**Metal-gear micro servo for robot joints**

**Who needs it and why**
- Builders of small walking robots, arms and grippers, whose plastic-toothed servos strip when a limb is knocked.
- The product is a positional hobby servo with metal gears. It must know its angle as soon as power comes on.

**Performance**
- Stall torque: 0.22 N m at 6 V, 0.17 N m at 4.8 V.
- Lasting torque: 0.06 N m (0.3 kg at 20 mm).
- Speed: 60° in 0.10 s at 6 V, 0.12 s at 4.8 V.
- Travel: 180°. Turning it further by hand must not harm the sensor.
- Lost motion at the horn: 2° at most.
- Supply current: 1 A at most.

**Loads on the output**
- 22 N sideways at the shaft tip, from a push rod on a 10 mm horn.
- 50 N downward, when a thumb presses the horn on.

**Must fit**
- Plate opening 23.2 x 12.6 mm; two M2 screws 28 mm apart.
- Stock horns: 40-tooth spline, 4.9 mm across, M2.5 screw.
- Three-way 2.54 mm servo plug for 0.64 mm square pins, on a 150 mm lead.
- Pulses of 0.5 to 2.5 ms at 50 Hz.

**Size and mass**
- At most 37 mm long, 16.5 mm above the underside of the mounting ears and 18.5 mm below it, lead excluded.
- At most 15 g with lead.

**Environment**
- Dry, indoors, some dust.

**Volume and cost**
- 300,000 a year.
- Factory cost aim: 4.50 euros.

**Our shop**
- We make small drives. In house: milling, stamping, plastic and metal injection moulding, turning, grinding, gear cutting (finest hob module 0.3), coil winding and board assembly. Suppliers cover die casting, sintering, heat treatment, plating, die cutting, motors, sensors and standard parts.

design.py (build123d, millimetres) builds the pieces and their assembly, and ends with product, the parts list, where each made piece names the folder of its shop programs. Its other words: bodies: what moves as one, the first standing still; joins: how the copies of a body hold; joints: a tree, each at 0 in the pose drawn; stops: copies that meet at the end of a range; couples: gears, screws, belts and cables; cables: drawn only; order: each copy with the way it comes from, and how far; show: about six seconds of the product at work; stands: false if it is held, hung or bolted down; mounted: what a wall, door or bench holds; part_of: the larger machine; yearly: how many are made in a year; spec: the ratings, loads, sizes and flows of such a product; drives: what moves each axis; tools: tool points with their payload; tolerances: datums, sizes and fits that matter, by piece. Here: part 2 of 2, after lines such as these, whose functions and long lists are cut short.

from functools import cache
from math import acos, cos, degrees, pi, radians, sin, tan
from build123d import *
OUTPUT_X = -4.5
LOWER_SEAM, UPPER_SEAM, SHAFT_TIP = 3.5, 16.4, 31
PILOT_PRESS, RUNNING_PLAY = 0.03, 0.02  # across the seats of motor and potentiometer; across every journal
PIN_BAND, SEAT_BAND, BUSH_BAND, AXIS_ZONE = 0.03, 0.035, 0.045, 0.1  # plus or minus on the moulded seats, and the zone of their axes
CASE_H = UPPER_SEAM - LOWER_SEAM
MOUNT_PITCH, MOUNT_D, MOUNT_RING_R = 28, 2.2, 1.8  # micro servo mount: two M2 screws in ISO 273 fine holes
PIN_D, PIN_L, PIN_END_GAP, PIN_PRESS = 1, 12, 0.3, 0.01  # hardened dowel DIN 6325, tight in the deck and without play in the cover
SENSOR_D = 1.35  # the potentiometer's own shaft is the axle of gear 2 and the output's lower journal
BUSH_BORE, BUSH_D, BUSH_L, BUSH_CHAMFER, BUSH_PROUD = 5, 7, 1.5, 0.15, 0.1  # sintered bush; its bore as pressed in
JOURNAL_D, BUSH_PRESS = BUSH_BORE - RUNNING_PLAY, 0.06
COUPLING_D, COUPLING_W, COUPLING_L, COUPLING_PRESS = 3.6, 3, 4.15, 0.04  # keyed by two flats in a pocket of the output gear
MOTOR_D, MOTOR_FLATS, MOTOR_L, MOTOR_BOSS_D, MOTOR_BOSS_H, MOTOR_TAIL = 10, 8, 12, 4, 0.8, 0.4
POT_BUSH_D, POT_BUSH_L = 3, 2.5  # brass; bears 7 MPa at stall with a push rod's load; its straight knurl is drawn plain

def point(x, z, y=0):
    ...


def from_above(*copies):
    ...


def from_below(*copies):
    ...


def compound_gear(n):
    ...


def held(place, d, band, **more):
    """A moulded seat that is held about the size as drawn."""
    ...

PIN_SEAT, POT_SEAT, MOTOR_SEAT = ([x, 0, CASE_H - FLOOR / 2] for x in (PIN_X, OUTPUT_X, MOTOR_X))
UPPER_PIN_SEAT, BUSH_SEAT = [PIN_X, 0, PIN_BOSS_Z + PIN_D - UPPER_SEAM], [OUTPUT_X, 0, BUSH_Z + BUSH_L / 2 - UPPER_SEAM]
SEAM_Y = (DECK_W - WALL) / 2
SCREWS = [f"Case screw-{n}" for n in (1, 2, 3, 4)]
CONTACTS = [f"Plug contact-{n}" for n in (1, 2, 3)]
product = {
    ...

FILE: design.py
    "order": [
        {"put": ["Middle case-1"]},
        from_above("Gear pin-1"),
        from_below("Potentiometer-1", "Potentiometer bush-1", "Potentiometer rotor-1"),  # with its three wires; its flats are turned to neutral
        {"group": "motor", "steps": [{"put": ["Motor-1", "Motor rotor-1"]}, from_above("Motor pinion-1")]},
        from_below("@motor"),
        compound_gear(1), from_above("@gear 1"),  # both axles stand: each gear drops over its own
        compound_gear(2), from_above("@gear 2"),
        compound_gear(3), from_above("@gear 3"),
        {"group": "output", "steps": [{"put": ["Output gear-1"]}, from_below("Sensor coupling-1")]},
        from_above("@output"),
        {"group": "cover", "steps": [{"put": ["Top cover-1"]}, from_below("Output bush-1")]},
        from_above("@cover"),
        from_below("Control board-1"),  # onto the four feet; then the motor's tags are soldered
        {"put": ["Plug-1", *CONTACTS], "from": [1, 0, 0], "travel": 20},  # it comes crimped on the lead, which is soldered in with the board
        from_below("Bottom cover-1"),
        from_below(*SCREWS),
        {"put": ["Label-1"], "from": [0, -1, 0], "travel": 10},
    ],
    "show": [
        {"move": {"output": 90}, "seconds": 1.2},
        {"move": {"output": -90}, "seconds": 2},
        {"move": {"output": 45}, "seconds": 1.6},
        {"move": {"output": 0}, "seconds": 1.2},
    ],
    "tolerances": {
        "Middle case": {"datums": [[0, SEAM_Y, CASE_H], PIN_SEAT],
                        "features": [held(PIN_SEAT, PIN_D - PIN_PRESS, PIN_BAND, position=AXIS_ZONE),
                                     held(POT_SEAT, POT_BUSH_D - PILOT_PRESS, SEAT_BAND, position=AXIS_ZONE),
                                     held(MOTOR_SEAT, MOTOR_BOSS_D - PILOT_PRESS, SEAT_BAND, position=AXIS_ZONE)]},
        "Top cover": {"datums": [[0, SEAM_Y, 0], UPPER_PIN_SEAT],
                      "features": [held(UPPER_PIN_SEAT, PIN_D, PIN_BAND, position=AXIS_ZONE),
                                   held(BUSH_SEAT, BUSH_D - BUSH_PRESS, BUSH_BAND, position=AXIS_ZONE)]},
        "Output gear": {"features": [held([0, 0, COUPLING_L / 2], COUPLING_D, SEAT_BAND)]},
        "Sensor coupling": {"features": [held([0, 0, COUPLING_L / 2], COUPLING_D + COUPLING_PRESS, SEAT_BAND),
                                         held([0, 0, COUPLING_L / 4], SENSOR_D, SEAT_BAND)]},
    },
    "stands": False,
    "mounted": ["Top cover-1"],
    "part_of": "robot joint",
    "spec": {
        "grams": 13.4,
        "volts": 6,
        "watts": 5.5,
        "mates": [["Output gear-1", "M2.5"], ["Top cover-1", f"holes {MOUNT_PITCH}"]],
        "loads": [
            {"joint": "output", "newton_metres": 0.22},
            {"on": "Output gear-1", "newtons": 22, "way": [0, 1, 0], "at": point(OUTPUT_X, SHAFT_TIP)},  # a push rod on a 10 mm horn, at stall
            {"on": "Output gear-1", "newtons": 50, "way": [0, 0, -1], "at": point(OUTPUT_X, SHAFT_TIP)},  # a thumb presses the horn on
        ],
    },
}
